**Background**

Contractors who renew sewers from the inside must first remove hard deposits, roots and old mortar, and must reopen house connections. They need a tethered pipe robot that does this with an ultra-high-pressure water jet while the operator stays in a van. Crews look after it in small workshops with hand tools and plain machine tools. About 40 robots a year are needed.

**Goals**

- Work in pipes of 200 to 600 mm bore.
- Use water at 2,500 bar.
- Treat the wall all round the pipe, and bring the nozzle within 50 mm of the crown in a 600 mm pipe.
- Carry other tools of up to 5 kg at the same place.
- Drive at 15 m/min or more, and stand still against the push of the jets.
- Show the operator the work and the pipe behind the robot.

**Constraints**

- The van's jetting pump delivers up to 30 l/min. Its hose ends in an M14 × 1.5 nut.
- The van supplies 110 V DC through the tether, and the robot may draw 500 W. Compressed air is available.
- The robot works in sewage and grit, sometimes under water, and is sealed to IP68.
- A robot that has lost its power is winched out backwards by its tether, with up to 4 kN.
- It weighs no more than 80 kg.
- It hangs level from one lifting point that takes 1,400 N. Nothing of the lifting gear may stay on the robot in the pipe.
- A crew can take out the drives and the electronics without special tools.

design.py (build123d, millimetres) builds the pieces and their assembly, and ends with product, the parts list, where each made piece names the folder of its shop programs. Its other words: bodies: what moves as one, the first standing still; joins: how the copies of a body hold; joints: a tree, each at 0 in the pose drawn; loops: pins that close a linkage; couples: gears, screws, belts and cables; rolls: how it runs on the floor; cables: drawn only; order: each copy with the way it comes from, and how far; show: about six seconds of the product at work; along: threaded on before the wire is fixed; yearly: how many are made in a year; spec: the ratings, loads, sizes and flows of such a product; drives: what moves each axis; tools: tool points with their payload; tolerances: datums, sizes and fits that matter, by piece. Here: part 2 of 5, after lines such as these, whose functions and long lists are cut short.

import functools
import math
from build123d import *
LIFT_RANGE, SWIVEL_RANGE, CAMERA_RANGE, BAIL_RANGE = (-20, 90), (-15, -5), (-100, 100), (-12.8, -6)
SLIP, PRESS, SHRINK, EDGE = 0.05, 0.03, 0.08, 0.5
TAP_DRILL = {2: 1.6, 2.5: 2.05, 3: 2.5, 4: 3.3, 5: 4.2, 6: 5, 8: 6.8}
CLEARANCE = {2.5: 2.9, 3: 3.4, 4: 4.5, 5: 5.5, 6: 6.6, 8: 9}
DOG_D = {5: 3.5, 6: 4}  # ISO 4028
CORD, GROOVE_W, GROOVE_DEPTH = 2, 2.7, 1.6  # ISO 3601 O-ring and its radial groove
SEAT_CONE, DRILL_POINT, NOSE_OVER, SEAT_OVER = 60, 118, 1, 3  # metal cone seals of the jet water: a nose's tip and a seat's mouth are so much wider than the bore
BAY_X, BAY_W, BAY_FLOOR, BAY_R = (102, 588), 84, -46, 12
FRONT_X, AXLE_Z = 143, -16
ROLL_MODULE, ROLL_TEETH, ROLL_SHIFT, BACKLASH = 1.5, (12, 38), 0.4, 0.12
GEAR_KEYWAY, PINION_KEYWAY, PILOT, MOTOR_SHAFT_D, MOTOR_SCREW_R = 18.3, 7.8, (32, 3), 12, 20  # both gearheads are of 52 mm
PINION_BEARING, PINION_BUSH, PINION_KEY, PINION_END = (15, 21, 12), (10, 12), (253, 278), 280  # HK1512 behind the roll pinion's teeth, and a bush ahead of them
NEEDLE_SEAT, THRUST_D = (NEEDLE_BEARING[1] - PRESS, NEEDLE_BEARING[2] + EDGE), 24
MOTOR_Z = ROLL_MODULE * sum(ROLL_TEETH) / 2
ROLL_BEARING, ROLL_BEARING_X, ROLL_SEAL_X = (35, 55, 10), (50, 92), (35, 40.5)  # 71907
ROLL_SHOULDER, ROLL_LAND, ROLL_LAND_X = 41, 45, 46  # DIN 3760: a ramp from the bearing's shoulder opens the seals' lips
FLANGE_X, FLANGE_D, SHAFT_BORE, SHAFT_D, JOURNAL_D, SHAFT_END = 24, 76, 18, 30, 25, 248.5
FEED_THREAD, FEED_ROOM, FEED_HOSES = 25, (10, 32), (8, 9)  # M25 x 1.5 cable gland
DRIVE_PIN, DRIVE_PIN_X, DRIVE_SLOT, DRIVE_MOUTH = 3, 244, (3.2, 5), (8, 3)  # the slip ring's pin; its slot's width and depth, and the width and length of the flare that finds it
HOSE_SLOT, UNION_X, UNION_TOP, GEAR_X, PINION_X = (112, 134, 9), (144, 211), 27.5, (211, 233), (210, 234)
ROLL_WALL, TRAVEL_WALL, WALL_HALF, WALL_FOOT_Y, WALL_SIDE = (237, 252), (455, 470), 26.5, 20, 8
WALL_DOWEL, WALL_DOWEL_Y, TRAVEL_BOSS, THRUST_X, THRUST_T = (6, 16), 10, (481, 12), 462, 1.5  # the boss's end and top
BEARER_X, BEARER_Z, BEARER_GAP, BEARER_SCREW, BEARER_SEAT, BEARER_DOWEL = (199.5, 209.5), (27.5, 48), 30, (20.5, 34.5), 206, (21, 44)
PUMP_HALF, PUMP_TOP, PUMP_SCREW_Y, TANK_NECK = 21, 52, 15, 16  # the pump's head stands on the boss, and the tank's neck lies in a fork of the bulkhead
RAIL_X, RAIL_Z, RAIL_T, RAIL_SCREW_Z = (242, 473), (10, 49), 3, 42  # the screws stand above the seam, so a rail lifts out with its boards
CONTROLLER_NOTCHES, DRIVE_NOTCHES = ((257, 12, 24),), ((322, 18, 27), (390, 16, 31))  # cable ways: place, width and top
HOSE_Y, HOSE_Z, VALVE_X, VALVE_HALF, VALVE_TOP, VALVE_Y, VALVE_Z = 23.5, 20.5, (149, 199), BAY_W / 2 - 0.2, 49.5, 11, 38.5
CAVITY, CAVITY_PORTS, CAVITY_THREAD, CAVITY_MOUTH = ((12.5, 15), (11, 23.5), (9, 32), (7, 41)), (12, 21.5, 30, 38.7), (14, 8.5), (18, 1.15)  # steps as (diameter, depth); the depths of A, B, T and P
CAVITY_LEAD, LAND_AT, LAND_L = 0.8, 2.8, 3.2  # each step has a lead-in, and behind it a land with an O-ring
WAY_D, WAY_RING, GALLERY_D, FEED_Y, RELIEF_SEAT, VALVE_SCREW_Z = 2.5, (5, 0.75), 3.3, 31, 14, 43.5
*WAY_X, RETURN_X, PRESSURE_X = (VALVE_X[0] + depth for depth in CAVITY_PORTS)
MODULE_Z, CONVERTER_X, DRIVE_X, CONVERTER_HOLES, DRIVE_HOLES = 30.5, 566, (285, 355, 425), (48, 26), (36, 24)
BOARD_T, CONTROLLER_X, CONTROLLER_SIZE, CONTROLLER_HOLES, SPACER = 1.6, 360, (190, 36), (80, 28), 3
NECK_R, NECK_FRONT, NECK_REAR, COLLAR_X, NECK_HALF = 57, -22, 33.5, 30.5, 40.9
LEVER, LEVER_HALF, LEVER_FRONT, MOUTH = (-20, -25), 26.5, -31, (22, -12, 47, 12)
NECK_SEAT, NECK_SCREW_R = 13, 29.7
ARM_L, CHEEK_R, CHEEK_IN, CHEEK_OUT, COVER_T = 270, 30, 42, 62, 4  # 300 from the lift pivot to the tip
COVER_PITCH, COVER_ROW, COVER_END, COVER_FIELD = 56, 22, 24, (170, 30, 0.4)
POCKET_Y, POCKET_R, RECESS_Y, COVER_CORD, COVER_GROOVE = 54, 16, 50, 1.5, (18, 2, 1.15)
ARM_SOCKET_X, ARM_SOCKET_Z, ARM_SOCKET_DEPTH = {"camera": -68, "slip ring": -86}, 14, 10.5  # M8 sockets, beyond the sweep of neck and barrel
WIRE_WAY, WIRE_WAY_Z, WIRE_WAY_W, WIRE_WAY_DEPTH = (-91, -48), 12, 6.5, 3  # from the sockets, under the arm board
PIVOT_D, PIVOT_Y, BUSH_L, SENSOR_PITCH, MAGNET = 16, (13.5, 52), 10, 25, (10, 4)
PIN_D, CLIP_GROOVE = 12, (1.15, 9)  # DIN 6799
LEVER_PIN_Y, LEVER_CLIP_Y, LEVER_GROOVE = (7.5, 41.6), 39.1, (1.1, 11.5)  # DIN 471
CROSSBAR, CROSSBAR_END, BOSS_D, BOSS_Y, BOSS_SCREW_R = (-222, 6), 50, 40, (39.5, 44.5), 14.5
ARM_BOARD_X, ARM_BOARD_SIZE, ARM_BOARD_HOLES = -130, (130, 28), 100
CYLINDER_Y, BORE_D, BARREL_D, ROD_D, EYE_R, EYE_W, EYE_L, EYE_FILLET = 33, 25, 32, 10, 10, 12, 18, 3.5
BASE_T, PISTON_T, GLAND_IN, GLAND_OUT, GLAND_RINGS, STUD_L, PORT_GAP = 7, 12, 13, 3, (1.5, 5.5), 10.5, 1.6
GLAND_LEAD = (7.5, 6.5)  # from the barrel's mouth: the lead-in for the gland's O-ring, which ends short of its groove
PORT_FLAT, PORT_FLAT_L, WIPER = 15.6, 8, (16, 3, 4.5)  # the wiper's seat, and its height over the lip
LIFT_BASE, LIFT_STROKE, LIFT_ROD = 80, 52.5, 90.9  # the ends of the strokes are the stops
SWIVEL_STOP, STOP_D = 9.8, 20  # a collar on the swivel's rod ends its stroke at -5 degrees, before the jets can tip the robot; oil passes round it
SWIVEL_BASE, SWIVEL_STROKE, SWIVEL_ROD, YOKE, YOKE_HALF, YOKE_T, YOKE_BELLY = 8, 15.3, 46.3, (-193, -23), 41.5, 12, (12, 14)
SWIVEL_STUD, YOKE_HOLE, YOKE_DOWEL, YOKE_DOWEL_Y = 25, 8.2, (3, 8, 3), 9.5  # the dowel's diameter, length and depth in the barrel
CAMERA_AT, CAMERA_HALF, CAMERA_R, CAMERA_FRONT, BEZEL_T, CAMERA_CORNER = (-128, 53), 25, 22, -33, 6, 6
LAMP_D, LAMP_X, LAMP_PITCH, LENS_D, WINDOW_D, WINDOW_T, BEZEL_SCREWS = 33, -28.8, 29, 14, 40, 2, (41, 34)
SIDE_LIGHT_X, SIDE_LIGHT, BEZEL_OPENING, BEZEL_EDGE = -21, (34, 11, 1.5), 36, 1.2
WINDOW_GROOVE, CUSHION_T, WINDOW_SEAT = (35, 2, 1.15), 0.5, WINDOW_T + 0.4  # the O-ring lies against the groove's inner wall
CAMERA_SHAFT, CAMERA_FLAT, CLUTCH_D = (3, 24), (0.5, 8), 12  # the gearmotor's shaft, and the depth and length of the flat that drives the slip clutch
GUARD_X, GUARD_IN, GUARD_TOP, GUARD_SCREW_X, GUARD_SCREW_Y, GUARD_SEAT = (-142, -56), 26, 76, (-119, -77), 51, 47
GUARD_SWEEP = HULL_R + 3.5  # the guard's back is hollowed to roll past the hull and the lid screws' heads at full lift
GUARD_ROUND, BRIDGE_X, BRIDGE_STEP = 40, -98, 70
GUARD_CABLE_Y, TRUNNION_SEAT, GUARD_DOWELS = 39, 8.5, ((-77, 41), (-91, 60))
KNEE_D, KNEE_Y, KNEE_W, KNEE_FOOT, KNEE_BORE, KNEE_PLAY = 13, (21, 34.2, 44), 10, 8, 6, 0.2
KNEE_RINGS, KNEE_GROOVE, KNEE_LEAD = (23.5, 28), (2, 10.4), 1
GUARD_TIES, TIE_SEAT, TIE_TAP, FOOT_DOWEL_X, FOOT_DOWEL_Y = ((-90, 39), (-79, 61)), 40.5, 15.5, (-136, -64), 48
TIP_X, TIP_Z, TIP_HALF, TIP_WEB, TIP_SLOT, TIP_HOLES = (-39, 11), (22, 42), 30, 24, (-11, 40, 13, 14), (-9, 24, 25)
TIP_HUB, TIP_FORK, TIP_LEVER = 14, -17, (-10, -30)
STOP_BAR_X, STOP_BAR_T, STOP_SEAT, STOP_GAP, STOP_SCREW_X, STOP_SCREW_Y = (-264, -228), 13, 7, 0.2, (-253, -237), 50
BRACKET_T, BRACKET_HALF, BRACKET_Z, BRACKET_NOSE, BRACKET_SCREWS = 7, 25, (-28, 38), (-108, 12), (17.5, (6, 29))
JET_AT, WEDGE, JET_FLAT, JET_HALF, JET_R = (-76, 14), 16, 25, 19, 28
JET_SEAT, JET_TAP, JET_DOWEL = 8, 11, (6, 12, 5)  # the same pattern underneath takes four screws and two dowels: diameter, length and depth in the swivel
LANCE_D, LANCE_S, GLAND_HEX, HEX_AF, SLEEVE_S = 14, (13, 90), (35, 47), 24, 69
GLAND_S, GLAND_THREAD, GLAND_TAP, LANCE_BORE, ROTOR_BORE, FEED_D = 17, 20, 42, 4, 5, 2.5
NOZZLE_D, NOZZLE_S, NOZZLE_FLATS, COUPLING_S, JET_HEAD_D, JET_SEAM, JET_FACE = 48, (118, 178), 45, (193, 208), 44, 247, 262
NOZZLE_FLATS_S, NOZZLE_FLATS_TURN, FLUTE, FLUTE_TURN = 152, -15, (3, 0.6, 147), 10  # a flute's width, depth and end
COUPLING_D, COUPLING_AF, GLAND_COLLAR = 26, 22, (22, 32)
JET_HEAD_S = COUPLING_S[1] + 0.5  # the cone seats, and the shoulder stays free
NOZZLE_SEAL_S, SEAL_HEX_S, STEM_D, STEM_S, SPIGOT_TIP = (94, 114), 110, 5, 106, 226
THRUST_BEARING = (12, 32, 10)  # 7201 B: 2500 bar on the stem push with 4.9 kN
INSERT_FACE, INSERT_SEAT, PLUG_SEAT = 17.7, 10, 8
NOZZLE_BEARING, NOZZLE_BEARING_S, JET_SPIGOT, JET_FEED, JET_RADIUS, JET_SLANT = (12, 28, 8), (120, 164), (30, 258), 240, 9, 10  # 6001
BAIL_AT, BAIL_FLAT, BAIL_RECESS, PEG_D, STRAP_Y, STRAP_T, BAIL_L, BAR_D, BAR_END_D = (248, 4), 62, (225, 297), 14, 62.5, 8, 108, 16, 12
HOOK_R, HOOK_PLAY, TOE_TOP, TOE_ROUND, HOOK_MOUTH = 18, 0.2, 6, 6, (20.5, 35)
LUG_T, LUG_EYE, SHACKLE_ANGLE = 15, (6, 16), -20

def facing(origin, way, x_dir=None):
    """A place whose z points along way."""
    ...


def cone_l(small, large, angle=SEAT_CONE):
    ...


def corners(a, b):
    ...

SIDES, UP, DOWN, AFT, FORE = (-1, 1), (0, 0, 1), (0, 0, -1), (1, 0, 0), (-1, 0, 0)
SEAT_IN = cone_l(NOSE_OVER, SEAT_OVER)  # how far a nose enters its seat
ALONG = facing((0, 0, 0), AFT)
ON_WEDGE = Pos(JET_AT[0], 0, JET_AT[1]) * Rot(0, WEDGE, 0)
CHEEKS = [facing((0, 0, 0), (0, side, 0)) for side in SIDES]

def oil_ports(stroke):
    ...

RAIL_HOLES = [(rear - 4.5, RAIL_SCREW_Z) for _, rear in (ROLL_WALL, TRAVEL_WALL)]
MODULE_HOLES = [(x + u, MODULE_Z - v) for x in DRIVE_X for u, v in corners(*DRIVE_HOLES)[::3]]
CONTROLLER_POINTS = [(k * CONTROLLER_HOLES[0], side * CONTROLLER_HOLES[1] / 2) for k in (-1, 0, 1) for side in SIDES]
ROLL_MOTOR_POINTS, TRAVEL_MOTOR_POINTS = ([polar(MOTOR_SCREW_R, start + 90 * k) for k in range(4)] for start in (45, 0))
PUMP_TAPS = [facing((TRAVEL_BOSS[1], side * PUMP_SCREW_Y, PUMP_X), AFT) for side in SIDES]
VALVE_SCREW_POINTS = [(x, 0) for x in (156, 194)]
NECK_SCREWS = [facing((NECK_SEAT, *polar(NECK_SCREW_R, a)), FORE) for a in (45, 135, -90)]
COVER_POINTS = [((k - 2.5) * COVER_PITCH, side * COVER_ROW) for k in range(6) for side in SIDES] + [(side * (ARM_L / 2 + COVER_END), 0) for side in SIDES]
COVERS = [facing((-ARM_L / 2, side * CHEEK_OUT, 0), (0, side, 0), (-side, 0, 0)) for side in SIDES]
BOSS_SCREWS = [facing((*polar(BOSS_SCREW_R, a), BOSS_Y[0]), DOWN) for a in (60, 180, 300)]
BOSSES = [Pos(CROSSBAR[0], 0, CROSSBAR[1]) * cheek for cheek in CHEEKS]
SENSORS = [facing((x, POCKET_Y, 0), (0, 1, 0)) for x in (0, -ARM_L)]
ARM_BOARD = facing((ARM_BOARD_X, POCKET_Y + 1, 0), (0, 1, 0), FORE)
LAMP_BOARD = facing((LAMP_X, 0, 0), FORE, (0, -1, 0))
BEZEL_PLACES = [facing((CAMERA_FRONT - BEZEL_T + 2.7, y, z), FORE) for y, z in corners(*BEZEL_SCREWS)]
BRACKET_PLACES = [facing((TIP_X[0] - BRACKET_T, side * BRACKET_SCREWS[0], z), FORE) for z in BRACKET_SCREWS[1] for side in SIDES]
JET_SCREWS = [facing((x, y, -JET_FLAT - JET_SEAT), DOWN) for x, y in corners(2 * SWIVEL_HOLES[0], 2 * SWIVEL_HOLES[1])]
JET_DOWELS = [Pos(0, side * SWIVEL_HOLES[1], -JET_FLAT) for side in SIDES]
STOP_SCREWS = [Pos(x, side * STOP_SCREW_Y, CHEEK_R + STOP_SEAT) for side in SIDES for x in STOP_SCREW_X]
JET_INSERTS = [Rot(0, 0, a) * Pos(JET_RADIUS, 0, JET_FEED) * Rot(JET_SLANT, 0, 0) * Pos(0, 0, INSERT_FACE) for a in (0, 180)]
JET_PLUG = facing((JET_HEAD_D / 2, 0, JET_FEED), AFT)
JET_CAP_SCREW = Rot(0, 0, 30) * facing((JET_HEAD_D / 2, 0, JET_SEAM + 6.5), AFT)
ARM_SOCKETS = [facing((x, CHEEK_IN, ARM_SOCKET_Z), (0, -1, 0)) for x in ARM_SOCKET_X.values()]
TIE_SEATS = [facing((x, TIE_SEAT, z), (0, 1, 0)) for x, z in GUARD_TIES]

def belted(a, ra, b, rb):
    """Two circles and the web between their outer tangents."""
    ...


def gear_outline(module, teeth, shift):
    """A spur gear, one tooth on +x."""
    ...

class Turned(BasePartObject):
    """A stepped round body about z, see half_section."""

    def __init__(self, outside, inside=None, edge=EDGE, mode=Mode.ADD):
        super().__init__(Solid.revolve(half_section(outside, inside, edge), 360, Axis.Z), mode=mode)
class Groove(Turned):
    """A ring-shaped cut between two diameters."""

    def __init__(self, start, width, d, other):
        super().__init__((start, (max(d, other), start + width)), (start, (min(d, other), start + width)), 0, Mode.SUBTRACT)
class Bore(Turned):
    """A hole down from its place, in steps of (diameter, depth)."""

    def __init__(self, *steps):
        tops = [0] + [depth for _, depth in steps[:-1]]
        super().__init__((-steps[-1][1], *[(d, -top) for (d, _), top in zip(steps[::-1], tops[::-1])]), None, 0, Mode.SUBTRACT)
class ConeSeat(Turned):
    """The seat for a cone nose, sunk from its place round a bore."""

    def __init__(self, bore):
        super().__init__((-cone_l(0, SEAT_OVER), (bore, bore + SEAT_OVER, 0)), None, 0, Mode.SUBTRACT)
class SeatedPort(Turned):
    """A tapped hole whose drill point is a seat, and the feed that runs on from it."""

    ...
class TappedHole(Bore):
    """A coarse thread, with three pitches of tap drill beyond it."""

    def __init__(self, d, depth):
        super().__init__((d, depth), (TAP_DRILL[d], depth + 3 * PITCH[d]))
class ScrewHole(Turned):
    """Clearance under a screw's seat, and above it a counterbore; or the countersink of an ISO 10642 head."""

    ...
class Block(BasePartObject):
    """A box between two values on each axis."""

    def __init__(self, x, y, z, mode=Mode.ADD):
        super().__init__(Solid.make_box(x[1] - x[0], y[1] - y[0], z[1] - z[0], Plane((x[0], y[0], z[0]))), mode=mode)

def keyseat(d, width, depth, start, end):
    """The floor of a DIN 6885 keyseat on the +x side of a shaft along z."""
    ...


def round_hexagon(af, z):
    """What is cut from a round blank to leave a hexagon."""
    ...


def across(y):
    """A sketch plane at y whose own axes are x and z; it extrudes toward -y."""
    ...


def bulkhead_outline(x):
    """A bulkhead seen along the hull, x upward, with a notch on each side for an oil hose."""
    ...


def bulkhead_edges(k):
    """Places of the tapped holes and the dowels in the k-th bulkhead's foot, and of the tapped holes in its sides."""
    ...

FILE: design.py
def make_travel_bulkhead():  # carries the travel motor and its pinion's bearing, and above them the pump and its tank
    (front, rear), (end, top) = TRAVEL_WALL, TRAVEL_BOSS
    foot, dowels, sides = bulkhead_edges(1)
    with BuildPart() as part:
        extrude(bulkhead_outline(front), rear - front)
        Block((BAY_FLOOR, top), (-WALL_HALF, WALL_HALF), (rear, end))
        with Locations(facing((AXLE_Z, 0, front), DOWN)):
            Bore(PILOT)
        with Locations((AXLE_Z, 0, end)):
            Bore(NEEDLE_SEAT, (THRUST_D + 0.2, end - THRUST_X), (MOTOR_SHAFT_D + 1, end - front))
        with BuildSketch(Plane.XY.offset(front)):  # open upward, so pump and tank lift out as one
            with Locations((MOTOR_Z + WALL_HALF, 0)):
                SlotCenterToCenter(2 * WALL_HALF, TANK_NECK + 0.2)
        extrude(amount=rear - front, mode=Mode.SUBTRACT)
        with Locations(*[(AXLE_Z + x, y, THRUST_X) for x, y in TRAVEL_MOTOR_POINTS]):
            ScrewHole(5, THRUST_X - front, end - THRUST_X)
        with Locations(*PUMP_TAPS):
            TappedHole(5, 11.5)
        with Locations(*foot):
            TappedHole(6, 14)
        with Locations(*dowels):
            Bore((WALL_DOWEL[0], WALL_DOWEL[1] / 2 + EDGE))
        with Locations(*sides):
            TappedHole(4, 8.2)
    return part.part


def rail(tapped, notches):  # carries boards and spreads their heat
    with BuildPart() as part:
        with BuildSketch():
            with Locations((sum(RAIL_X) / 2, sum(RAIL_Z) / 2)):
                RectangleRounded(RAIL_X[1] - RAIL_X[0], RAIL_Z[1] - RAIL_Z[0], 4)
            with Locations(*RAIL_HOLES):
                Circle(CLEARANCE[4] / 2, mode=Mode.SUBTRACT)
            for x, width, top in notches:
                with Locations((x, RAIL_Z[0])):
                    RectangleRounded(width, 2 * (top - RAIL_Z[0]), 4, mode=Mode.SUBTRACT)
            with Locations(*tapped):
                Circle(1.5, mode=Mode.SUBTRACT)
        extrude(amount=RAIL_T)
    return part.part


CONTROLLER_TAPS = [(CONTROLLER_X + x, MODULE_Z + z) for x, z in CONTROLLER_POINTS]


def make_controller_rail():
    return rail(CONTROLLER_TAPS, CONTROLLER_NOTCHES)


def make_drive_rail():
    return rail(MODULE_HOLES, DRIVE_NOTCHES)


# Pressure enters the valve block at the back on the near side, and return on the far side. Each meets a gallery that crosses both valves, and two ways
# run from each valve down to the union. Each way has a shock and suction valve to the return, so a snagged arm folds at 300 Nm when a dead robot
# is winched out: what one side of a piston blows off, the other draws in, and only the rods' volume goes to the half-filled bladder, 8.7 ml at most.
# The circuit holds more than the bladder: oil is pumped in at the filler on the pump's head while the cylinders are run to and fro, and the air is let
# out at each banjo and at the bleed valve, at the far end of the return.
VALVE_SEATS = [facing((VALVE_X[0], side * VALVE_Y, VALVE_Z), FORE) for side in SIDES]
VALVE_FEEDS = [facing((VALVE_X[1], side * FEED_Y, VALVE_Z), AFT) for side in SIDES]
VALVE_WAYS = [facing((x, side * VALVE_Y, UNION_TOP), DOWN) for x in WAY_X for side in SIDES]
RELIEF_SEATS = [facing((x, side * VALVE_HALF, VALVE_Z), (0, side, 0)) for side in SIDES for x in WAY_X]
PRESSURE_GALLERY, PRESSURE_DEPTH = facing((PRESSURE_X, -VALVE_HALF, VALVE_Z), (0, -1, 0)), VALVE_HALF + VALVE_Y
VALVE_GALLERIES = [*[facing((RETURN_X, side * VALVE_HALF, VALVE_Z), (0, side, 0)) for side in SIDES], facing((VALVE_X[0], -FEED_Y, VALVE_Z), FORE)]
BLEED_PORT, BLEED_DEPTH = facing((VALVE_X[0], FEED_Y, VALVE_Z), FORE), WAY_X[0] - VALVE_X[0]
LEAD_CLIPS = [facing((x, -FEED_Y + 0.5, UNION_TOP), DOWN) for x in (VALVE_X[0] + 6, VALVE_X[1] - 6)]
GALLERY_DEPTHS = VALVE_HALF + 1, VALVE_HALF + 1, RETURN_X - VALVE_X[0]
FEED_DEPTHS, RELIEF_DEPTH = (VALVE_X[1] - PRESSURE_X, VALVE_X[1] - WAY_X[0]), VALVE_HALF - VALVE_Y - 3
VALVE_LANDS = [(d, floor + LAND_AT) for (_, floor), (d, _) in zip(CAVITY, CAVITY[1:])]


class Drilling(Turned):
    """An oil gallery, tapped at its mouth."""

    def __init__(self, d, tapped, depth, bore=GALLERY_D):
        mouth = (bore, -tapped - 2), (TAP_DRILL[d], -tapped), (d, 0)
        super().__init__((-depth - cone_l(0, bore, DRILL_POINT), (0, bore, -depth), *mouth), None, 0, Mode.SUBTRACT)


def make_valve_block():  # also the union's torque arm, between the bay's walls
    with BuildPart() as part:
        Block(VALVE_X, (-VALVE_HALF, VALVE_HALF), (UNION_TOP, VALVE_TOP))
        with Locations(*VALVE_SEATS):
            Bore(CAVITY_MOUTH, CAVITY_THREAD, *CAVITY)
            for (_, floor), (d, _) in zip(CAVITY, CAVITY[1:]):
                Turned((-floor - cone_l(0, CAVITY_LEAD), (d, d + CAVITY_LEAD, -floor)), edge=0, mode=Mode.SUBTRACT)
        with Locations(*[(x, y, VALVE_SCREW_Z) for x, y in VALVE_SCREW_POINTS]):
            ScrewHole(4, VALVE_SCREW_Z - UNION_TOP, VALVE_TOP - VALVE_SCREW_Z)
        with Locations(*VALVE_WAYS):
            Bore(WAY_RING, (WAY_D, VALVE_Z - UNION_TOP))
        for feed, depth in zip((*VALVE_FEEDS, BLEED_PORT), (*FEED_DEPTHS, BLEED_DEPTH)):
            with Locations(feed):
                Drilling(5, 6.5, depth)
        with Locations(*LEAD_CLIPS):
            TappedHole(3, 5.3)
        for gallery, depth in zip(VALVE_GALLERIES, GALLERY_DEPTHS):
            with Locations(gallery):
                Drilling(4, 5.5, depth)
        with Locations(PRESSURE_GALLERY):
            Drilling(5, 6.5, PRESSURE_DEPTH, TAP_DRILL[5])
        with Locations(*RELIEF_SEATS):
            SeatedPort(6, RELIEF_SEAT, RELIEF_DEPTH)
    return part.part


def board(size, holes, d):
    with BuildPart() as part:
        with BuildSketch():
            Rectangle(*size)
            with Locations(*holes):
                Circle(d / 2, mode=Mode.SUBTRACT)
        extrude(amount=BOARD_T)
    return part.part


ARM_BOARD_POINTS = [(side * ARM_BOARD_HOLES / 2, 0) for side in SIDES]
LAMP_POINTS = [(0, side * LAMP_PITCH / 2) for side in SIDES]


def make_controller_board():
    return board(CONTROLLER_SIZE, CONTROLLER_POINTS, 3.2)


def make_arm_board():
    return board(ARM_BOARD_SIZE, ARM_BOARD_POINTS, 2.7)


def make_lamp_board():
    with BuildPart() as part:
        with BuildSketch():
            Circle(LAMP_D / 2)
            Circle(LENS_D / 2 + 0.25, mode=Mode.SUBTRACT)
            with Locations(*LAMP_POINTS):
                Circle(1.1, mode=Mode.SUBTRACT)
        extrude(amount=BOARD_T)
    return part.part


# ================================================================ roll head
ROLL_KEY, UNION_COLLAR = (GEAR_X[0] + 1, GEAR_X[1] - 1), 8
JOURNAL_X, JOURNAL = ROLL_WALL[0] - EDGE, JOURNAL_D - 2 * SLIP
NECK_DOWEL = Pos(NECK_SCREW_R, 0, FLANGE_X - 8)
UNION_DOGS = [Rot(0, 0, a) * facing((SHAFT_D / 2, 0, UNION_X[0] + UNION_COLLAR / 2), AFT) for a in (0, 180)]  # two dog points in a cross hole carry the seals' drag: 18 Nm are 60 MPa in them


def drive_slot():  # in line with the gear's key
    (width, depth), (mouth, flare) = DRIVE_SLOT, DRIVE_MOUTH
    with BuildSketch(Plane((JOURNAL_D / 2 - depth, 0, SHAFT_END), UP, AFT)) as sketch:
        SlotCenterToCenter(2 * (SHAFT_END - DRIVE_PIN_X + 1), width)
        Polygon((-flare, -width / 2), (0, -mouth / 2), (flare, -mouth / 2), (flare, mouth / 2), (0, mouth / 2), (-flare, width / 2), align=None)
    return sketch.sketch


def make_roll_shaft():
    bore = ROLL_BEARING[0]
    start, end, width = HOSE_SLOT
    with BuildPart() as part:
        Turned((FLANGE_X, (FLANGE_D - SLIP, NECK_REAR), (ROLL_LAND, ROLL_LAND_X), (ROLL_LAND, ROLL_SHOULDER, ROLL_BEARING_X[0]), (bore, BAY_X[0] + 10), (32, UNION_X[0]),
                (SHAFT_D - 0.02, JOURNAL_X), (JOURNAL, SHAFT_END)), (FLANGE_X, (SHAFT_BORE, SHAFT_END)))
        Groove(GEAR_X[1], 1.6, 28.6, SHAFT_D)  # DIN 471
        extrude(keyseat(SHAFT_D, 8, 4, *ROLL_KEY), 5, mode=Mode.SUBTRACT)
        extrude(drive_slot(), DRIVE_SLOT[1], AFT, mode=Mode.SUBTRACT)
        with Locations(UNION_DOGS[0]):
            Bore((DOG_D[5] + 0.1, SHAFT_D))
        with Locations(facing((0, 0, FLANGE_X), DOWN)):  # a gland shuts the bore against the sewer
            Bore((FEED_THREAD, 10.5), (FEED_THREAD - 1.5, 14))
        with BuildSketch(Plane.XZ):  # the oil hoses leave the bore here
            with Locations((0, (start + end) / 2)):
                SlotOverall(end - start, width, rotation=90)
        extrude(amount=SHAFT_D, both=True, mode=Mode.SUBTRACT)
        with Locations(*[ALONG.inverse() * screw * Pos(0, 0, NECK_SEAT - FLANGE_X) for screw in NECK_SCREWS], facing((NECK_SCREW_R, 0, FLANGE_X), DOWN)):
            Bore((8, NECK_REAR - FLANGE_X))
    return part.part


def make_roll_gear():
    with BuildPart() as part:
        extrude(Pos(0, 0, GEAR_X[0]) * gear_outline(ROLL_MODULE, ROLL_TEETH[1], -ROLL_SHIFT), GEAR_X[1] - GEAR_X[0], UP)
        Turned((GEAR_X[0], (SHAFT_D + 1, SHAFT_D, GEAR_X[0] + EDGE), (SHAFT_D, GEAR_X[1])), edge=0, mode=Mode.SUBTRACT)
        Block((0, GEAR_KEYWAY), (-4, 4), GEAR_X, Mode.SUBTRACT)  # DIN 6885
    return part.part


def make_roll_pinion():  # cut on its own shaft, which plugs into the gearhead: 43 Nm at peak, and 430 MPa at the teeth's roots
    shank = PINION_BEARING[0]
    with BuildPart() as part:
        extrude(Pos(0, 0, PINION_X[0]) * gear_outline(ROLL_MODULE, ROLL_TEETH[0], ROLL_SHIFT), PINION_X[1] - PINION_X[0], UP)
        Turned((BEARER_X[0] + EDGE, (PINION_BUSH[0] - SLIP, PINION_X[0] + 1), (shank - SLIP, PINION_END)))
        extrude(keyseat(shank, 5, 3, *PINION_KEY), 4, mode=Mode.SUBTRACT)
    return part.part

def neck_blank():
    with BuildPart() as part:
        with Locations(ALONG):
            Turned((LEVER_FRONT, (2 * NECK_R, NECK_REAR)), (LEVER_FRONT, (SHAFT_BORE, FEED_ROOM[0]), (FEED_ROOM[1], FLANGE_X), (FLANGE_D, NECK_REAR)))
    return part.part


def neck_mouth():  # for hoses and cable
    width, low, high, back = MOUTH
    with BuildSketch(Plane.YZ.offset(back)) as sketch:
        with Locations((0, (low + high) / 2)):
            SlotOverall(high - low, width, rotation=90)
    return sketch.sketch


def eye_room(side):  # for a lift cylinder's eye, and for its stem at full lift
    with BuildSketch(across(side * LEVER_HALF)) as sketch:
        Polygon((-60, -75), (-11, -75), (-11, 0), (-1, 75), (-60, 75), align=None)
        with Locations(LEVER):
            Circle(EYE_R + 1)
    return sketch.sketch


def make_neck():
    with BuildPart() as part:
        add(neck_blank())
        Block((LEVER_FRONT, NECK_FRONT), (-NECK_R, NECK_R), (MOUTH[1], NECK_R), Mode.SUBTRACT)
        for side in SIDES:
            Block((LEVER_FRONT, COLLAR_X), sorted((side * NECK_HALF, side * NECK_R)), (-NECK_R, NECK_R), Mode.SUBTRACT)
            extrude(eye_room(side), 20, (0, side, 0), mode=Mode.SUBTRACT)
        extrude(neck_mouth(), MOUTH[3] - LEVER_FRONT, FORE, mode=Mode.SUBTRACT)
        with Locations(*NECK_SCREWS):
            ScrewHole(8, FLANGE_X - NECK_SEAT, NECK_SEAT - LEVER_FRONT)
        with Locations(facing((FLANGE_X, 0, NECK_SCREW_R), AFT)):
            Bore((8, 9.5))
        with Locations(facing((0, NECK_HALF, 0), (0, 1, 0))):
            Bore((PIVOT_D, 2 * NECK_HALF))
        with Locations(facing((LEVER[0], NECK_HALF, LEVER[1]), (0, 1, 0))):
            Bore((PIN_D, 2 * NECK_HALF))
    return part.part


def make_pivot_pin():
    with BuildPart() as part:
        Turned((PIVOT_Y[0], (PIVOT_D + PRESS, NECK_HALF - 3), (PIVOT_D + PRESS, PIVOT_D - SLIP, NECK_HALF - 1), (PIVOT_D - SLIP, PIVOT_Y[1])))
        with Locations((0, 0, PIVOT_Y[1])):
            Bore((MAGNET[0] + 0.1, MAGNET[1]))  # takes the angle sensor's magnet
    return part.part


def make_lever_pin():  # one each side, so the neck's lower screw stays in reach
    (start, end), slip, tight = LEVER_PIN_Y, PIN_D - SLIP, PIN_D + PRESS
    with BuildPart() as part:
        Turned((start, (tight, LEVER_HALF - 2), (tight, slip, LEVER_HALF), (slip, end)), edge=0.3)
        Groove(LEVER_CLIP_Y, *LEVER_GROOVE, PIN_D)
    return part.part


# ================================================================ arm
def barrel_sweep():
    """Where a lift barrel passes along a cheek's inner face."""
    with BuildSketch(across(CHEEK_IN)) as sketch:
        with Locations(Pos(*CROSSBAR) * Rot(0, 0, -8)):
            Polygon((22, -15.5), (174, -20), (174, 20), (22, 15.5), align=None)
        with Locations((-84, -CHEEK_R - 4)):
            Rectangle(56, 28)
        fillet(sketch.vertices().filter_by(lambda v: v.Y > -20), 6.5)
    return sketch.sketch


def arm_outline(y, r):
    with BuildSketch(across(y)) as sketch:
        with Locations((-ARM_L / 2, 0)):
            SlotCenterToCenter(ARM_L, 2 * r)
    return sketch.sketch


@functools.cache
def cheek():
    """What both cheeks have, in the far hand."""
    inward = lambda x, z: facing((x, CHEEK_IN, z), (0, -1, 0))
    with BuildPart() as part:
        extrude(arm_outline(CHEEK_OUT, CHEEK_R), CHEEK_OUT - CHEEK_IN)
        extrude(arm_outline(CHEEK_OUT, POCKET_R), CHEEK_OUT - POCKET_Y, mode=Mode.SUBTRACT)
        extrude(barrel_sweep(), CHEEK_IN - RECESS_Y, mode=Mode.SUBTRACT)
        with Locations(inward(0, 0), inward(-ARM_L, 0)):  # blind: the angle sensors read through the floor
            Bore((PIVOT_D + 2, BUSH_L + EDGE))
        with Locations(inward(*CROSSBAR)):
            Bore((BOSS_D + 0.2, BOSS_Y[1] - CHEEK_IN), (PIN_D, CROSSBAR_END - CHEEK_IN), (CLEARANCE[6], POCKET_Y - CHEEK_IN))
        with Locations(*[BOSSES[1] * screw * Pos(0, 0, BOSS_Y[0] - BOSS_Y[1]) for screw in BOSS_SCREWS]):
            TappedHole(3, 6)
        with Locations(inward(*YOKE)):
            Bore((10, 9))
        with Locations(*[COVERS[1] * Pos(point) for point in COVER_POINTS]):
            TappedHole(4, 7.2)
        with Locations(*[(x, GUARD_SCREW_Y, CHEEK_R) for x in GUARD_SCREW_X]):
            TappedHole(5, 9.5)
        with Locations(*[(x, STOP_SCREW_Y, CHEEK_R) for x in STOP_SCREW_X]):
            TappedHole(6, 9.3)
        with Locations(*[(x, FOOT_DOWEL_Y, CHEEK_R) for x in FOOT_DOWEL_X]):
            Bore((4, 6.5))
    return part.part


def wire_way():
    with BuildSketch(across(POCKET_Y)) as sketch:
        with Locations((sum(WIRE_WAY) / 2, WIRE_WAY_Z)):
            SlotOverall(WIRE_WAY[1] - WIRE_WAY[0], WIRE_WAY_W)
    return sketch.sketch


SENSOR_TAPS = [sensor * Pos(side * SENSOR_PITCH / 2, 0) for sensor in SENSORS for side in SIDES]
ARM_BOARD_TAPS = [ARM_BOARD * Pos(x, y, -1) for x, y in ARM_BOARD_POINTS]


def make_far_cheek():  # its pocket is a dry room for sensors, board and wires
    r, width, depth = COVER_GROOVE
    with BuildPart() as part:
        add(cheek())
        extrude(arm_outline(CHEEK_OUT, r + width / 2) - arm_outline(CHEEK_OUT, r - width / 2), depth, (0, -1, 0), mode=Mode.SUBTRACT)
        extrude(wire_way(), WIRE_WAY_DEPTH, (0, -1, 0), mode=Mode.SUBTRACT)
        with Locations(*ARM_SOCKETS):
            Bore((8, 7), (7, ARM_SOCKET_DEPTH))  # M8 x 1
        with Locations(*SENSOR_TAPS):
            TappedHole(2.5, 6)
        with Locations(*ARM_BOARD_TAPS):
            Bore((2.5, POCKET_Y - RECESS_Y))
    return part.part


def make_near_cheek():
    with BuildPart() as part:
        add(mirror(cheek(), Plane.XZ, mode=Mode.PRIVATE))
    return part.part


def make_cheek_cover():
    length, height, depth = COVER_FIELD
    with BuildPart() as part:
        with BuildSketch():
            SlotCenterToCenter(ARM_L, 2 * CHEEK_R)
        extrude(amount=COVER_T)
        chamfer(part.edges().group_by(Axis.Z)[-1], 1)
        with BuildSketch(Plane.XY.offset(COVER_T)):
            SlotOverall(length, height)
        extrude(amount=-depth, mode=Mode.SUBTRACT)
        with Locations(*[(x, y, COVER_T) for x, y in COVER_POINTS]):
            ScrewHole(4, COVER_T, sunk=True)
    return part.part


def make_crossbar():
    shoulder = CYLINDER_Y - EYE_W / 2 - 0.2
    with BuildPart() as part:
        Turned((-CROSSBAR_END, (PIN_D - SLIP, -shoulder), (PIN_D + 2, shoulder), (PIN_D - SLIP, CROSSBAR_END)))
        with Locations((0, 0, CROSSBAR_END), facing((0, 0, -CROSSBAR_END), DOWN)):
            TappedHole(6, 14)
    return part.part


def make_crossbar_boss():
    with BuildPart() as part:
        Turned((BOSS_Y[0], (BOSS_D, BOSS_Y[1])), (BOSS_Y[0], (PIN_D, BOSS_Y[1])))
        with Locations(*BOSS_SCREWS):
            ScrewHole(3, BOSS_Y[1] - BOSS_Y[0], sunk=True)
    return part.part


def barrel(stroke, *stem):
    end = BASE_T + PISTON_T + stroke + GLAND_IN
    with BuildPart() as part:
        Turned((*stem, (BARREL_D - 4, BARREL_D, 2), (BARREL_D, end)))
        Turned((BASE_T, (BORE_D, end - GLAND_LEAD[0]), (BORE_D, 26, end - GLAND_LEAD[1]), (26, end - 6), (27, end)), edge=0, mode=Mode.SUBTRACT)  # M27 x 1 for the gland
        with Locations(*oil_ports(stroke)):  # a flat for each banjo's seal
            Block((-PORT_FLAT_L / 2, PORT_FLAT_L / 2), (-8, 8), (0, 1), Mode.SUBTRACT)
            Bore((3, 4))
    return part.part


def make_lift_cylinder():  # in one piece with its eye, which is bored in the same holding as the ports: the pin clocks them, and both cylinders are of one length
    with BuildPart() as part:
        add(barrel(LIFT_STROKE, 0))
        with BuildSketch(Plane.YZ.shift_origin((0, 0, -LIFT_BASE))) as sketch:
            Circle(EYE_R)
            Rectangle(ROD_D, LIFT_BASE, align=(Align.CENTER, Align.MIN))
            with Locations((0, LIFT_BASE + 1)):
                Rectangle(2 * EYE_R, 2)
            fillet(sketch.vertices().filter_by(lambda v: abs(v.X) < ROD_D / 2 + 0.1 and v.Y > 1), EYE_FILLET)
            Circle(PIN_D / 2 + 1, mode=Mode.SUBTRACT)
        extrude(amount=EYE_W / 2, both=True)
    return part.part


SWIVEL_DOWEL = facing((0, YOKE_DOWEL_Y, 0), DOWN)


def make_swivel_cylinder():  # a dowel clocks its ports, and a nut behind the yoke draws it down on its base
    with BuildPart() as part:
        add(barrel(SWIVEL_STROKE, -SWIVEL_STUD, (8, 0)))
        with Locations(SWIVEL_DOWEL):
            Bore((YOKE_DOWEL[0], YOKE_DOWEL[2] + EDGE))
    return part.part


def piston(length, stop=0):  # in one piece with its rod, and with a collar that shortens its stroke
    collar = [(STOP_D, PISTON_T + stop)] if stop else []
    with BuildPart() as part:
        Turned((0, (BORE_D - 2 * SLIP, PISTON_T), *collar, (ROD_D - SLIP, length), (6.2, length + 2), (8, length + STUD_L)))
        Groove((PISTON_T - GROOVE_W) / 2, GROOVE_W, BORE_D - 2 * GROOVE_DEPTH, BORE_D)
    return part.part


def make_lift_piston():
    return piston(LIFT_ROD)


def make_swivel_piston():
    return piston(SWIVEL_ROD, SWIVEL_STOP)


GLAND_PIN_HOLES = [Pos(0, side * 10.5, GLAND_IN + GLAND_OUT) for side in SIDES]


def make_cylinder_gland():
    end = GLAND_IN + GLAND_OUT
    with BuildPart() as part:
        Turned((0, (BORE_D - SLIP, 7), (27, GLAND_IN - 2), (25.4, GLAND_IN), (BARREL_D, end)), (0, (ROD_D, end - WIPER[1]), (WIPER[0], end)), 0.4)
        Groove(GLAND_RINGS[0], GROOVE_W, BORE_D - 2 * GROOVE_DEPTH, BORE_D)
        Groove(GLAND_RINGS[1], GROOVE_W, ROD_D - 1, ROD_D + 2 * GROOVE_DEPTH)
        with Locations(*GLAND_PIN_HOLES):  # for a face spanner
            Bore((3, 3))
    return part.part


def make_rod_eye():
    with BuildPart() as part:
        with BuildSketch(Plane.XZ) as sketch:
            Circle(EYE_R)
            Rectangle(EYE_W, EYE_L, align=(Align.CENTER, Align.MIN))
            fillet(sketch.vertices().filter_by(lambda v: 1 < v.Y < EYE_R), EYE_FILLET)
            Circle(PIN_D / 2 + 1, mode=Mode.SUBTRACT)
        extrude(amount=EYE_W / 2, both=True)
        with Locations((0, 0, EYE_L)):
            Bore((8, EYE_L - 4))
    return part.part


def make_yoke():  # deepest at the middle, where the cylinder's stud passes
    half, (belly, flat) = YOKE_T / 2, YOKE_BELLY
    with BuildPart() as part:
        with BuildSketch():
            Polygon((half, -YOKE_HALF), (half, YOKE_HALF), (-half, YOKE_HALF), (-belly, flat), (-belly, -flat), (-half, -YOKE_HALF), align=None)
        extrude(amount=SWIVEL_BASE, both=True)
        chamfer(part.edges().filter_by(Plane.XY), 1.5)
        with Locations((0, 0, SWIVEL_BASE)):
            Bore((YOKE_HOLE, 2 * SWIVEL_BASE))
        with Locations((0, YOKE_DOWEL_Y, SWIVEL_BASE)):
            Bore((YOKE_DOWEL[0], YOKE_DOWEL[1] - YOKE_DOWEL[2] + EDGE))
        with Locations(*[facing((0, side * YOKE_HALF, 0), (0, side, 0)) for side in SIDES]):
            Bore((8, 13))
    return part.part


def make_clevis_pin():
    with BuildPart() as part:
        Turned((-TIP_WEB - 2, (16, -TIP_WEB), (PIN_D - SLIP, TIP_WEB + 4)))
        Groove(TIP_WEB + 0.1, *CLIP_GROOVE, PIN_D)
    return part.part


# ================================================================ camera
@functools.cache
def guard():
    """What both guards have, in the far hand."""
    with BuildPart() as part:
        with BuildSketch(Plane.YZ.offset(GUARD_X[0])):
            with BuildLine():
                Polyline((34, GUARD_TOP), (GUARD_IN, GUARD_TOP), (GUARD_IN, CHEEK_R), (CHEEK_OUT, CHEEK_R), (CHEEK_OUT, 42))
                RadiusArc((CHEEK_OUT, 42), (34, GUARD_TOP), -GUARD_ROUND)
            make_face()
        extrude(amount=GUARD_X[1] - GUARD_X[0])
        Cylinder(GUARD_SWEEP, 3 * GUARD_TOP, mode=Mode.SUBTRACT)
        with Locations(facing((CAMERA_AT[0], GUARD_IN, CAMERA_AT[1]), (0, -1, 0))):
            Bore((PIVOT_D + 2, TRUNNION_SEAT))
        with Locations(*[facing((x, GUARD_IN, z), (0, -1, 0)) for x, z in GUARD_DOWELS]):
            Bore((4, 7))
        with Locations(*[(x, GUARD_SCREW_Y, GUARD_SEAT) for x in GUARD_SCREW_X]):
            ScrewHole(5, GUARD_SEAT - CHEEK_R, GUARD_TOP - GUARD_SEAT)
        with Locations(*[facing((x, FOOT_DOWEL_Y, CHEEK_R), DOWN) for x in FOOT_DOWEL_X]):
            Bore((4, 7))
        with Locations(GUARD_DRAIN):
            Bore((4, 8))
    return part.part


GUARD_DRAIN = facing((GUARD_X[1] - 5, CHEEK_OUT, 48), (0, 1, 0))
KNEE_SLOT_DEPTH = KNEE_Y[2] + EDGE - GUARD_IN


def knee_slot():  # open to the inner face and the foot, so the guard slides over the camera's elbow, gland and lead
    with BuildSketch(across(GUARD_IN)) as sketch:
        SlotCenterPoint((CAMERA_AT[0], CHEEK_R + 8), CAMERA_AT, KNEE_W + KNEE_PLAY)
    return sketch.sketch


def make_far_guard():
    with BuildPart() as part:
        add(guard())
        extrude(knee_slot(), KNEE_SLOT_DEPTH, (0, 1, 0), mode=Mode.SUBTRACT)
        with Locations(*TIE_SEATS):
            ScrewHole(6, TIE_SEAT - GUARD_IN, CHEEK_OUT - TIE_SEAT)
    return part.part


def make_near_guard():
    with BuildPart() as part:
        add(mirror(guard(), Plane.XZ, mode=Mode.PRIVATE))
        with Locations(facing((CAMERA_AT[0], -GUARD_IN, CAMERA_AT[1]), (0, 1, 0))):  # seat of the slip clutch
            Bore((CLUTCH_D, 18))
        with Locations(*[facing((x, -GUARD_IN, z), (0, 1, 0)) for x, z in GUARD_TIES]):
            TappedHole(6, TIE_TAP)
    return part.part


def make_guard_bridge():
    with BuildPart() as part:
        Block((BRIDGE_X, GUARD_X[1]), (-GUARD_IN, GUARD_IN), (CHEEK_R, BRIDGE_STEP))
        with Locations((0, 0, BRIDGE_STEP)):
            Cylinder(GUARD_SWEEP + 6, GUARD_TOP - BRIDGE_STEP, align=(Align.CENTER, Align.CENTER, Align.MIN))
        Block((BRIDGE_X, GUARD_X[1]), (-GUARD_IN, GUARD_IN), (CHEEK_R, GUARD_TOP), Mode.INTERSECT)
        Cylinder(GUARD_SWEEP, 3 * GUARD_TOP, mode=Mode.SUBTRACT)
        with Locations(*[facing((x, side * GUARD_IN, z), (0, side, 0)) for x, z in GUARD_DOWELS for side in SIDES]):
            Bore((4, 7))
        with Locations(*TIE_SEATS):
            ScrewHole(6, TIE_SEAT + GUARD_IN)
    return part.part


def camera_face(x):
    with BuildSketch(Plane.YZ.offset(x)) as sketch:
        RectangleRounded(2 * CAMERA_HALF, 2 * CAMERA_R, CAMERA_CORNER)
    return sketch.sketch


def camera_room():
    with BuildSketch(Plane.YZ.offset(CAMERA_FRONT)) as sketch:
        RectangleRounded(30, 22, 5.5)
    return sketch.sketch


CAMERA_MOTOR_Y, TRUNNION_Y, CAMERA_SEAL = (-27, 10), 33.5, (8, 2)
CAMERA_SET_SCREW = facing((CAMERA_R, -12, 0), AFT)
SIDE_LIGHTS = [facing((SIDE_LIGHT_X, side * (CAMERA_HALF - SIDE_LIGHT[2]), 0), (0, side, 0)) for side in SIDES]


def make_camera_housing():
    with BuildPart() as part:
        with BuildSketch(Plane.XZ):
            Circle(CAMERA_R)
            Rectangle(-CAMERA_FRONT, 2 * CAMERA_R, align=(Align.MAX, Align.CENTER))
        extrude(amount=CAMERA_HALF, both=True)
        extrude(camera_face(CAMERA_FRONT), 3 * CAMERA_R, mode=Mode.INTERSECT)
        with Locations(CHEEKS[1]):
            Turned((-TRUNNION_Y, (PIVOT_D - SLIP, TRUNNION_Y)))
            Turned((-TRUNNION_Y, (CAMERA_SEAL[0], CAMERA_SEAL[1] - TRUNNION_Y), (5, CAMERA_MOTOR_Y[0]), (12.1, KNEE_Y[0] - EDGE),
                    (KNEE_D, TRUNNION_Y - cone_l(0, KNEE_LEAD)), (KNEE_D, KNEE_D + KNEE_LEAD, TRUNNION_Y)), edge=0, mode=Mode.SUBTRACT)
        with Locations(facing((CAMERA_FRONT, 0, 0), FORE)):  # lamp board seat and O-ring groove
            inner, width, depth = WINDOW_GROOVE
            Bore((LAMP_D + 0.4, LAMP_X - CAMERA_FRONT))
            Groove(-depth, depth, inner, inner + 2 * width)
        extrude(camera_room(), -CAMERA_FRONT - 2, mode=Mode.SUBTRACT)
        with BuildSketch(*SIDE_LIGHTS):
            SlotOverall(SIDE_LIGHT[0] + 0.4, SIDE_LIGHT[1] + 0.4)
        extrude(amount=SIDE_LIGHT[2], mode=Mode.SUBTRACT)
        with Locations(*[LAMP_BOARD * Pos(point) for point in LAMP_POINTS]):
            TappedHole(2, 5.2)
        with Locations(*[facing((CAMERA_FRONT, y, z), FORE) for y, z in corners(*BEZEL_SCREWS)]):
            TappedHole(2.5, 5.5)
        with Locations(CAMERA_SET_SCREW):
            Bore((4, CAMERA_R - 4))
    return part.part


KNEE_PORT = facing((-KNEE_FOOT, 0, GUARD_CABLE_Y), FORE)


def make_camera_elbow():  # a gland seals and grips the lead's jacket; only its loose cores twist, in the dry bore
    (start, head, end), (width, root) = KNEE_Y, KNEE_GROOVE
    with BuildPart() as part:
        Turned((start, (KNEE_D - 1, KNEE_D - 2 * SLIP, start + EDGE), (KNEE_D - 2 * SLIP, head)), edge=0)
        for y in KNEE_RINGS:
            Groove(y - width / 2, width, root, KNEE_D)
        with BuildSketch(Plane.XY.offset(head)):
            Circle(KNEE_W / 2)
            Rectangle(KNEE_FOOT, KNEE_W, align=(Align.MAX, Align.CENTER))
        extrude(amount=end - head)
        with Locations(facing((0, 0, start), DOWN)):
            Bore((KNEE_BORE, GUARD_CABLE_Y + KNEE_BORE / 2 + 0.2 - start))
        with Locations(KNEE_PORT):
            Bore((6, KNEE_FOOT - 1))
    return part.part


def make_camera_bezel():
    with BuildPart() as part:
        extrude(camera_face(CAMERA_FRONT), -BEZEL_T)
        chamfer(part.faces().sort_by(Axis.X)[0].edges(), BEZEL_EDGE)
        with Locations(facing((CAMERA_FRONT, 0, 0), AFT)):
            Bore((WINDOW_D + 0.2, WINDOW_SEAT), (BEZEL_OPENING, BEZEL_T))
        with Locations(*BEZEL_PLACES):
            ScrewHole(2.5, BEZEL_T, 3)
    return part.part


def make_side_light():
    with BuildPart() as part:
        with BuildSketch():
            SlotOverall(*SIDE_LIGHT[:2])
        extrude(amount=SIDE_LIGHT[2])
    return part.part


# ================================================================ tip block and jet tool
def make_tip_block():
    (front, back), (under, top), (slot_x, slot_l, slot_w, slot_depth) = TIP_X, TIP_Z, TIP_SLOT
    with BuildPart() as part:
        Block(TIP_X, (-TIP_HALF, TIP_HALF), TIP_Z)
        chamfer(part.edges().filter_by(Axis.X).group_by(Axis.Z)[-1], 2)
        with BuildSketch(Plane.XZ):  # web, hub and lever
            rounds = [((front + 2, under + 2), 2), ((front + 2, TIP_FORK), 2), (TIP_LEVER, EYE_R + 0.5), ((0, 0), TIP_HUB), ((back - 2, under + 2), 2)]
            Polygon(*[centre for centre, _ in rounds], align=None)
            for a, b in zip(rounds, rounds[1:]):
                add(belted(*a, *b))
        extrude(amount=TIP_WEB, both=True)
        with Locations(CHEEKS[1]):
            Turned((-NECK_HALF, (2 * TIP_HUB - 1, NECK_HALF)), edge=0)
        Block((front, back + 10), (-EYE_W / 2 - 0.5, EYE_W / 2 + 0.5), (-50, TIP_FORK), Mode.SUBTRACT)
        with Locations(facing((0, NECK_HALF, 0), (0, 1, 0))):
            Bore((PIVOT_D, 2 * NECK_HALF))
        with Locations(facing((TIP_LEVER[0], TIP_WEB, TIP_LEVER[1]), (0, 1, 0))):
            Bore((PIN_D, 2 * TIP_WEB))
        with BuildSketch(Plane.XY.offset(top)):
            with Locations((slot_x, 0)):
                SlotOverall(slot_l, slot_w)
        extrude(amount=-slot_depth, mode=Mode.SUBTRACT)
        with Locations(*[(TIP_HOLES[0] + x, y, top) for x, y in corners(*TIP_HOLES[1:])]):
            TappedHole(5, 8)
        with Locations(*[screw * Pos(0, 0, -BRACKET_T) for screw in BRACKET_PLACES]):
            TappedHole(5, 10.3)
    return part.part


def make_stop_bar():  # its front is slanted to meet the tip block's back at the end of the swivel
    with BuildPart() as part:
        Block(STOP_BAR_X, (-CHEEK_OUT, CHEEK_OUT), (CHEEK_R, CHEEK_R + STOP_BAR_T))
        with Locations(Pos(-ARM_L, 0, 0) * Rot(0, SWIVEL_RANGE[1], 0)):
            Block((TIP_X[0], TIP_X[1] + STOP_GAP), (-CHEEK_OUT - 1, CHEEK_OUT + 1), (0, 2 * TIP_Z[1]), Mode.SUBTRACT)
        with Locations(*STOP_SCREWS):
            ScrewHole(6, STOP_SEAT, STOP_BAR_T - STOP_SEAT)
    return part.part


def make_tool_bracket():
    (bottom, top), (nose, corner), back = BRACKET_Z, BRACKET_NOSE, TIP_X[0]
    shelf = lambda x: JET_AT[1] - JET_FLAT / math.cos(math.radians(WEDGE)) - (x - JET_AT[0]) * math.tan(math.radians(WEDGE))
    with BuildPart() as part:
        with BuildSketch(Plane.XZ) as sketch:
            Polygon((nose, bottom), (back, bottom), (back, top), (back - BRACKET_T, top), (back - BRACKET_T, shelf(back - BRACKET_T)), (nose, shelf(nose)), align=None)
            fillet(sketch.vertices().filter_by(lambda v: abs(v.X - back + BRACKET_T) < 0.1 and v.Y < 0), 7.5)
        extrude(amount=BRACKET_HALF, both=True)
        with BuildSketch(Plane.XY.offset(bottom)):
            with Locations(*[(nose, side * BRACKET_HALF) for side in SIDES]):
                RegularPolygon(corner, 4)
        extrude(amount=-bottom, mode=Mode.SUBTRACT)
        with Locations(*BRACKET_PLACES):
            ScrewHole(5, BRACKET_T, sunk=True)
        with Locations(*[ON_WEDGE * screw for screw in JET_SCREWS]):  # 490 N on the jet cap pry each with 3 kN, about half its preload
            ScrewHole(6, JET_SEAT + 1, 2 * JET_SEAT)
        with Locations(*[ON_WEDGE * place for place in JET_DOWELS]):
            Bore((JET_DOWEL[0], JET_DOWEL[1] - JET_DOWEL[2] + EDGE))
    return part.part


# Each joint seals on a metal cone, and a weep hole vents its thread.
def make_gland_nut():
    (start, end), (collar, collar_s) = GLAND_HEX, GLAND_COLLAR
    with BuildPart() as part:
        Turned((GLAND_S, (GLAND_THREAD, collar_s - 2.5), (GLAND_THREAD - 2.3, collar_s), (collar, start), (HEX_AF, 27, start + 1), (27, end - 1), (27, 22, end), (22, LANCE_D + 2, end + 6)),
               (GLAND_S, (LANCE_D, GLAND_TAP), (LANCE_D + 0.1, end + 6)))
        extrude(round_hexagon(HEX_AF, start), end - start, mode=Mode.SUBTRACT)
    return part.part


LANCE_TIP = LANCE_BORE + NOSE_OVER
LANCE_CONE = cone_l(LANCE_TIP, LANCE_D)


# The swivel's relief valve gives way at 400 N on the jet cap, which is 380 MPa in the lance's M14 x 1 at the sleeve's mouth.
# The lance is tempered at 620 C to 30 HRC, above the brittle band: it yields at twice that, and bends before it cracks.
def make_lance():
    start, end = LANCE_S
    with BuildPart() as part:
        Turned((start, (LANCE_TIP, LANCE_D, start + LANCE_CONE), (LANCE_D, end - LANCE_CONE), (LANCE_D, LANCE_TIP, end)), (start, (LANCE_BORE, end)), 0)
    return part.part


SLEEVE_FLOORS = LANCE_S[1] - SEAT_IN, NOZZLE_SEAL_S[0] + SEAT_IN
SLEEVE_TAPS = LANCE_S[1] - 3.5, NOZZLE_SEAL_S[0] + 3.5
SLEEVE_WEEPS = [facing((-HEX_AF / 2, 0, s), FORE) for s in (SLEEVE_TAPS[0], SEAL_HEX_S + 2)]  # the second drains the rotary seal


def make_inlet_sleeve():
    start, (_, seat, width), bearing = NOZZLE_S[0], NOZZLE_BEARING, NOZZLE_BEARING_S[0]
    with BuildPart() as part:
        Turned((SLEEVE_S, (24, start - 4), (45, start), (37.7, start + 2.5), (40, bearing + width)),
               (SLEEVE_S, (LANCE_D, SLEEVE_TAPS[0]), (LANCE_D - 1, SLEEVE_FLOORS[0]), (0, SEAL_HEX_S), (16, bearing - 0.8), (23, bearing - 0.2), (seat, bearing + width)), 0.4)
        Turned((SLEEVE_FLOORS[1], (11, SLEEVE_TAPS[1]), (12, SEAL_HEX_S)), edge=0, mode=Mode.SUBTRACT)
        with Locations(facing((0, 0, SLEEVE_FLOORS[0]), DOWN), (0, 0, SLEEVE_FLOORS[1])):
            ConeSeat(LANCE_BORE)
            Bore((LANCE_BORE, 8))
        with Locations(*SLEEVE_WEEPS):
            Bore((2, 10))
    return part.part


NOZZLE_PIN_HOLES = [Rot(0, 0, a) * facing((NOZZLE_D / 2, 0, 147), AFT) for a in (-10, -45)]


def nozzle_flute(side):
    width, depth, end = FLUTE
    return Rot(0, 0, FLUTE_TURN + side * 90) * keyseat(NOZZLE_D, width, depth, NOZZLE_S[0] - width, end)


def make_nozzle_housing():
    (start, end), (_, seat, width), bearing = NOZZLE_S, THRUST_BEARING, NOZZLE_BEARING_S[1]
    with BuildPart() as part:
        Turned((start, (NOZZLE_D, end - 5), (NOZZLE_D, 36, end)), (start, (40, start + 11), (39, start + 14), (39, 38, start + 15), (38, bearing - 2), (seat, bearing + width), (26, bearing + width + 0.6), (0, end)), 0.4)
        Turned((bearing + width, (12.5, end - EDGE), (12.5, 13.5, end)), edge=0, mode=Mode.SUBTRACT)
        with PolarLocations(0, 2, NOZZLE_FLATS_TURN):  # spanner flats
            Block((-15, 15), (NOZZLE_FLATS / 2, NOZZLE_D), (NOZZLE_FLATS_S, end), Mode.SUBTRACT)
        for side in SIDES:
            extrude(nozzle_flute(side), 1, mode=Mode.SUBTRACT)
        with Locations(*NOZZLE_PIN_HOLES):
            Bore((2, 5))
    return part.part


def make_brake_sleeve():  # the magnet ring's eddy currents run in it
    with BuildPart() as part:
        Turned((NOZZLE_S[0] + 16, (38 + SHRINK, NOZZLE_BEARING_S[1] - 2)), (NOZZLE_S[0] + 16, (33, NOZZLE_BEARING_S[1] - 2)))
    return part.part


ROTOR_TIP, STEM_BORE_END = ROTOR_BORE + NOSE_OVER, STEM_S + 34
SHAFT_NOSE, SPIGOT_END = COUPLING_S[1] - cone_l(ROTOR_TIP, NOZZLE_BEARING[0]), SPIGOT_TIP - cone_l(ROTOR_TIP, 13)


def make_nozzle_shaft():
    (first, second), (bore, _, width), (start, tip), stem = NOZZLE_BEARING_S, NOZZLE_BEARING, COUPLING_S, STEM_D - SLIP
    with BuildPart() as part:
        Turned((STEM_S, (stem, first - 4), (stem, 9, first - 2), (9, first), (bore, first + width), (16, second), (bore, SHAFT_NOSE), (bore, ROTOR_TIP, tip)), edge=0.3)
        Turned((STEM_S, (FEED_D, STEM_BORE_END - cone_l(FEED_D, ROTOR_BORE, DRILL_POINT)), (FEED_D, ROTOR_BORE, STEM_BORE_END), (ROTOR_BORE, tip)), edge=0, mode=Mode.SUBTRACT)
        with PolarLocations(0, 2):  # spanner flats
            Block((5, bore), (-bore, bore), (NOZZLE_S[1] + 2, start - 2), Mode.SUBTRACT)
    return part.part


COUPLING_WEEPS = [Rot(0, 0, a) * facing((COUPLING_AF / 2, 0, sum(COUPLING_S) / 2 + 1), AFT) for a in range(0, 360, 90)]
COUPLING_TAP, COUPLING_FLOOR, HEAD_TAP, HEAD_FLOOR = COUPLING_S[1] - 3.5, COUPLING_S[1] - SEAT_IN, SPIGOT_TIP - 4.5, SPIGOT_TIP - SEAT_IN
HEAD_WEEP = facing((-JET_HEAD_D / 2, 0, HEAD_TAP + 1), FORE)

def make_coupling():
    start, end = COUPLING_S
    with BuildPart() as part:
        Turned((start, (COUPLING_D - 2, COUPLING_D, start + 1), (COUPLING_D, end - 1), (COUPLING_D, COUPLING_D - 2, end), (13.7, end + 2.5), (16, SPIGOT_END), (13, ROTOR_TIP, SPIGOT_TIP)),
               (start, (12, COUPLING_TAP), (11, COUPLING_FLOOR), (0, SPIGOT_TIP)), 0.4)
        with Locations(facing((0, 0, COUPLING_FLOOR), DOWN)):
            ConeSeat(ROTOR_BORE)
            Bore((ROTOR_BORE, SPIGOT_TIP - COUPLING_FLOOR))
        with PolarLocations(0, 4):  # spanner flats
            Block((COUPLING_AF / 2, COUPLING_D), (-COUPLING_D / 2, COUPLING_D / 2), COUPLING_S, Mode.SUBTRACT)
        with Locations(*COUPLING_WEEPS):
            Bore((3, 7))
    return part.part


def make_jet_head():
    start, (spigot, face) = JET_HEAD_S, JET_SPIGOT
    with BuildPart() as part:
        Turned((start, (27, JET_HEAD_D, start + 5.5), (JET_HEAD_D, JET_SEAM), (spigot - 0.2, face)))
        with Locations(facing((0, 0, start), DOWN)):
            Bore((16, HEAD_TAP - start), (14.5, HEAD_FLOOR - start), (ROTOR_BORE, JET_FEED - start + 1))
        with Locations(facing((0, 0, HEAD_FLOOR), DOWN)):
            ConeSeat(ROTOR_BORE)
        with Locations(JET_PLUG):  # one cross drilling feeds both inserts
            SeatedPort(4, PLUG_SEAT, JET_HEAD_D / 2 + JET_RADIUS + 1)
        with Locations(*JET_INSERTS):
            SeatedPort(6, INSERT_SEAT, INSERT_FACE + 1)
        with Locations(HEAD_WEEP):
            Bore((2, 17))
    return part.part


def make_jet_cap():
    spigot, face = JET_SPIGOT
    with BuildPart() as part:
        Turned((JET_SEAM, (JET_HEAD_D, JET_FACE)))
        Turned((JET_SEAM, (spigot + 1, spigot, JET_SEAM + EDGE), (spigot, face + 0.2)), edge=0, mode=Mode.SUBTRACT)
        with Locations(*[place * Pos(0, 0, 6) for place in JET_INSERTS]):
            Bore((4, 7))
        with Locations(JET_CAP_SCREW):
            Bore((6, (JET_HEAD_D - spigot) / 2 + 1))
    return part.part


# ================================================================ bail and tether
def make_bail_strap():
    """A hook, open to the front: lowered and drawn aft, it comes off its peg. On the hoist its toe bears on the recess's front wall, with the shackle over the centre of mass."""
    seat, toe, (low, high) = PEG_D / 2 + HOOK_PLAY, BAIL_AT[0] - BAIL_RECESS[0] - HOOK_PLAY, HOOK_MOUTH
    with BuildPart() as part:
        with BuildSketch() as sketch:
            with Locations(Rot(0, 0, BAIL_RANGE[1] - 1)):
                Polygon((0, TOE_TOP), (1 - toe, TOE_TOP), (-toe, 0), (-toe, -HOOK_R), (0, -HOOK_R), align=None)
            fillet(sketch.vertices().sort_by(Axis.X)[0], TOE_ROUND)
            add(belted((0, 0), HOOK_R, (0, BAIL_L), 12))
            Circle(seat, mode=Mode.SUBTRACT)
            Polygon((-seat, 0), (seat, 0), (seat, low), (-30, high), (-30, TOE_TOP), (-seat, TOE_TOP), align=None, mode=Mode.SUBTRACT)
            fillet(sketch.vertices().sort_by_distance((seat, low, 0))[0], 3)
            with Locations((0, BAIL_L)):
                Circle(BAR_END_D / 2 + 0.1, mode=Mode.SUBTRACT)
        extrude(amount=STRAP_T)
    return part.part


def make_bail_bar():
    with BuildPart() as part:
        Turned((-STRAP_Y - STRAP_T, (BAR_END_D, -STRAP_Y), (BAR_D, STRAP_Y), (BAR_END_D, STRAP_Y + STRAP_T)))
    return part.part


def make_bail_lug():
    with BuildPart() as part:
        with BuildSketch():
            add(belted((0, 0), 15, LUG_EYE, 11))
            Circle(BAR_D / 2 + 0.15, mode=Mode.SUBTRACT)
            with Locations(LUG_EYE):
                Circle(4.25, mode=Mode.SUBTRACT)
        extrude(amount=LUG_T)
    return part.part
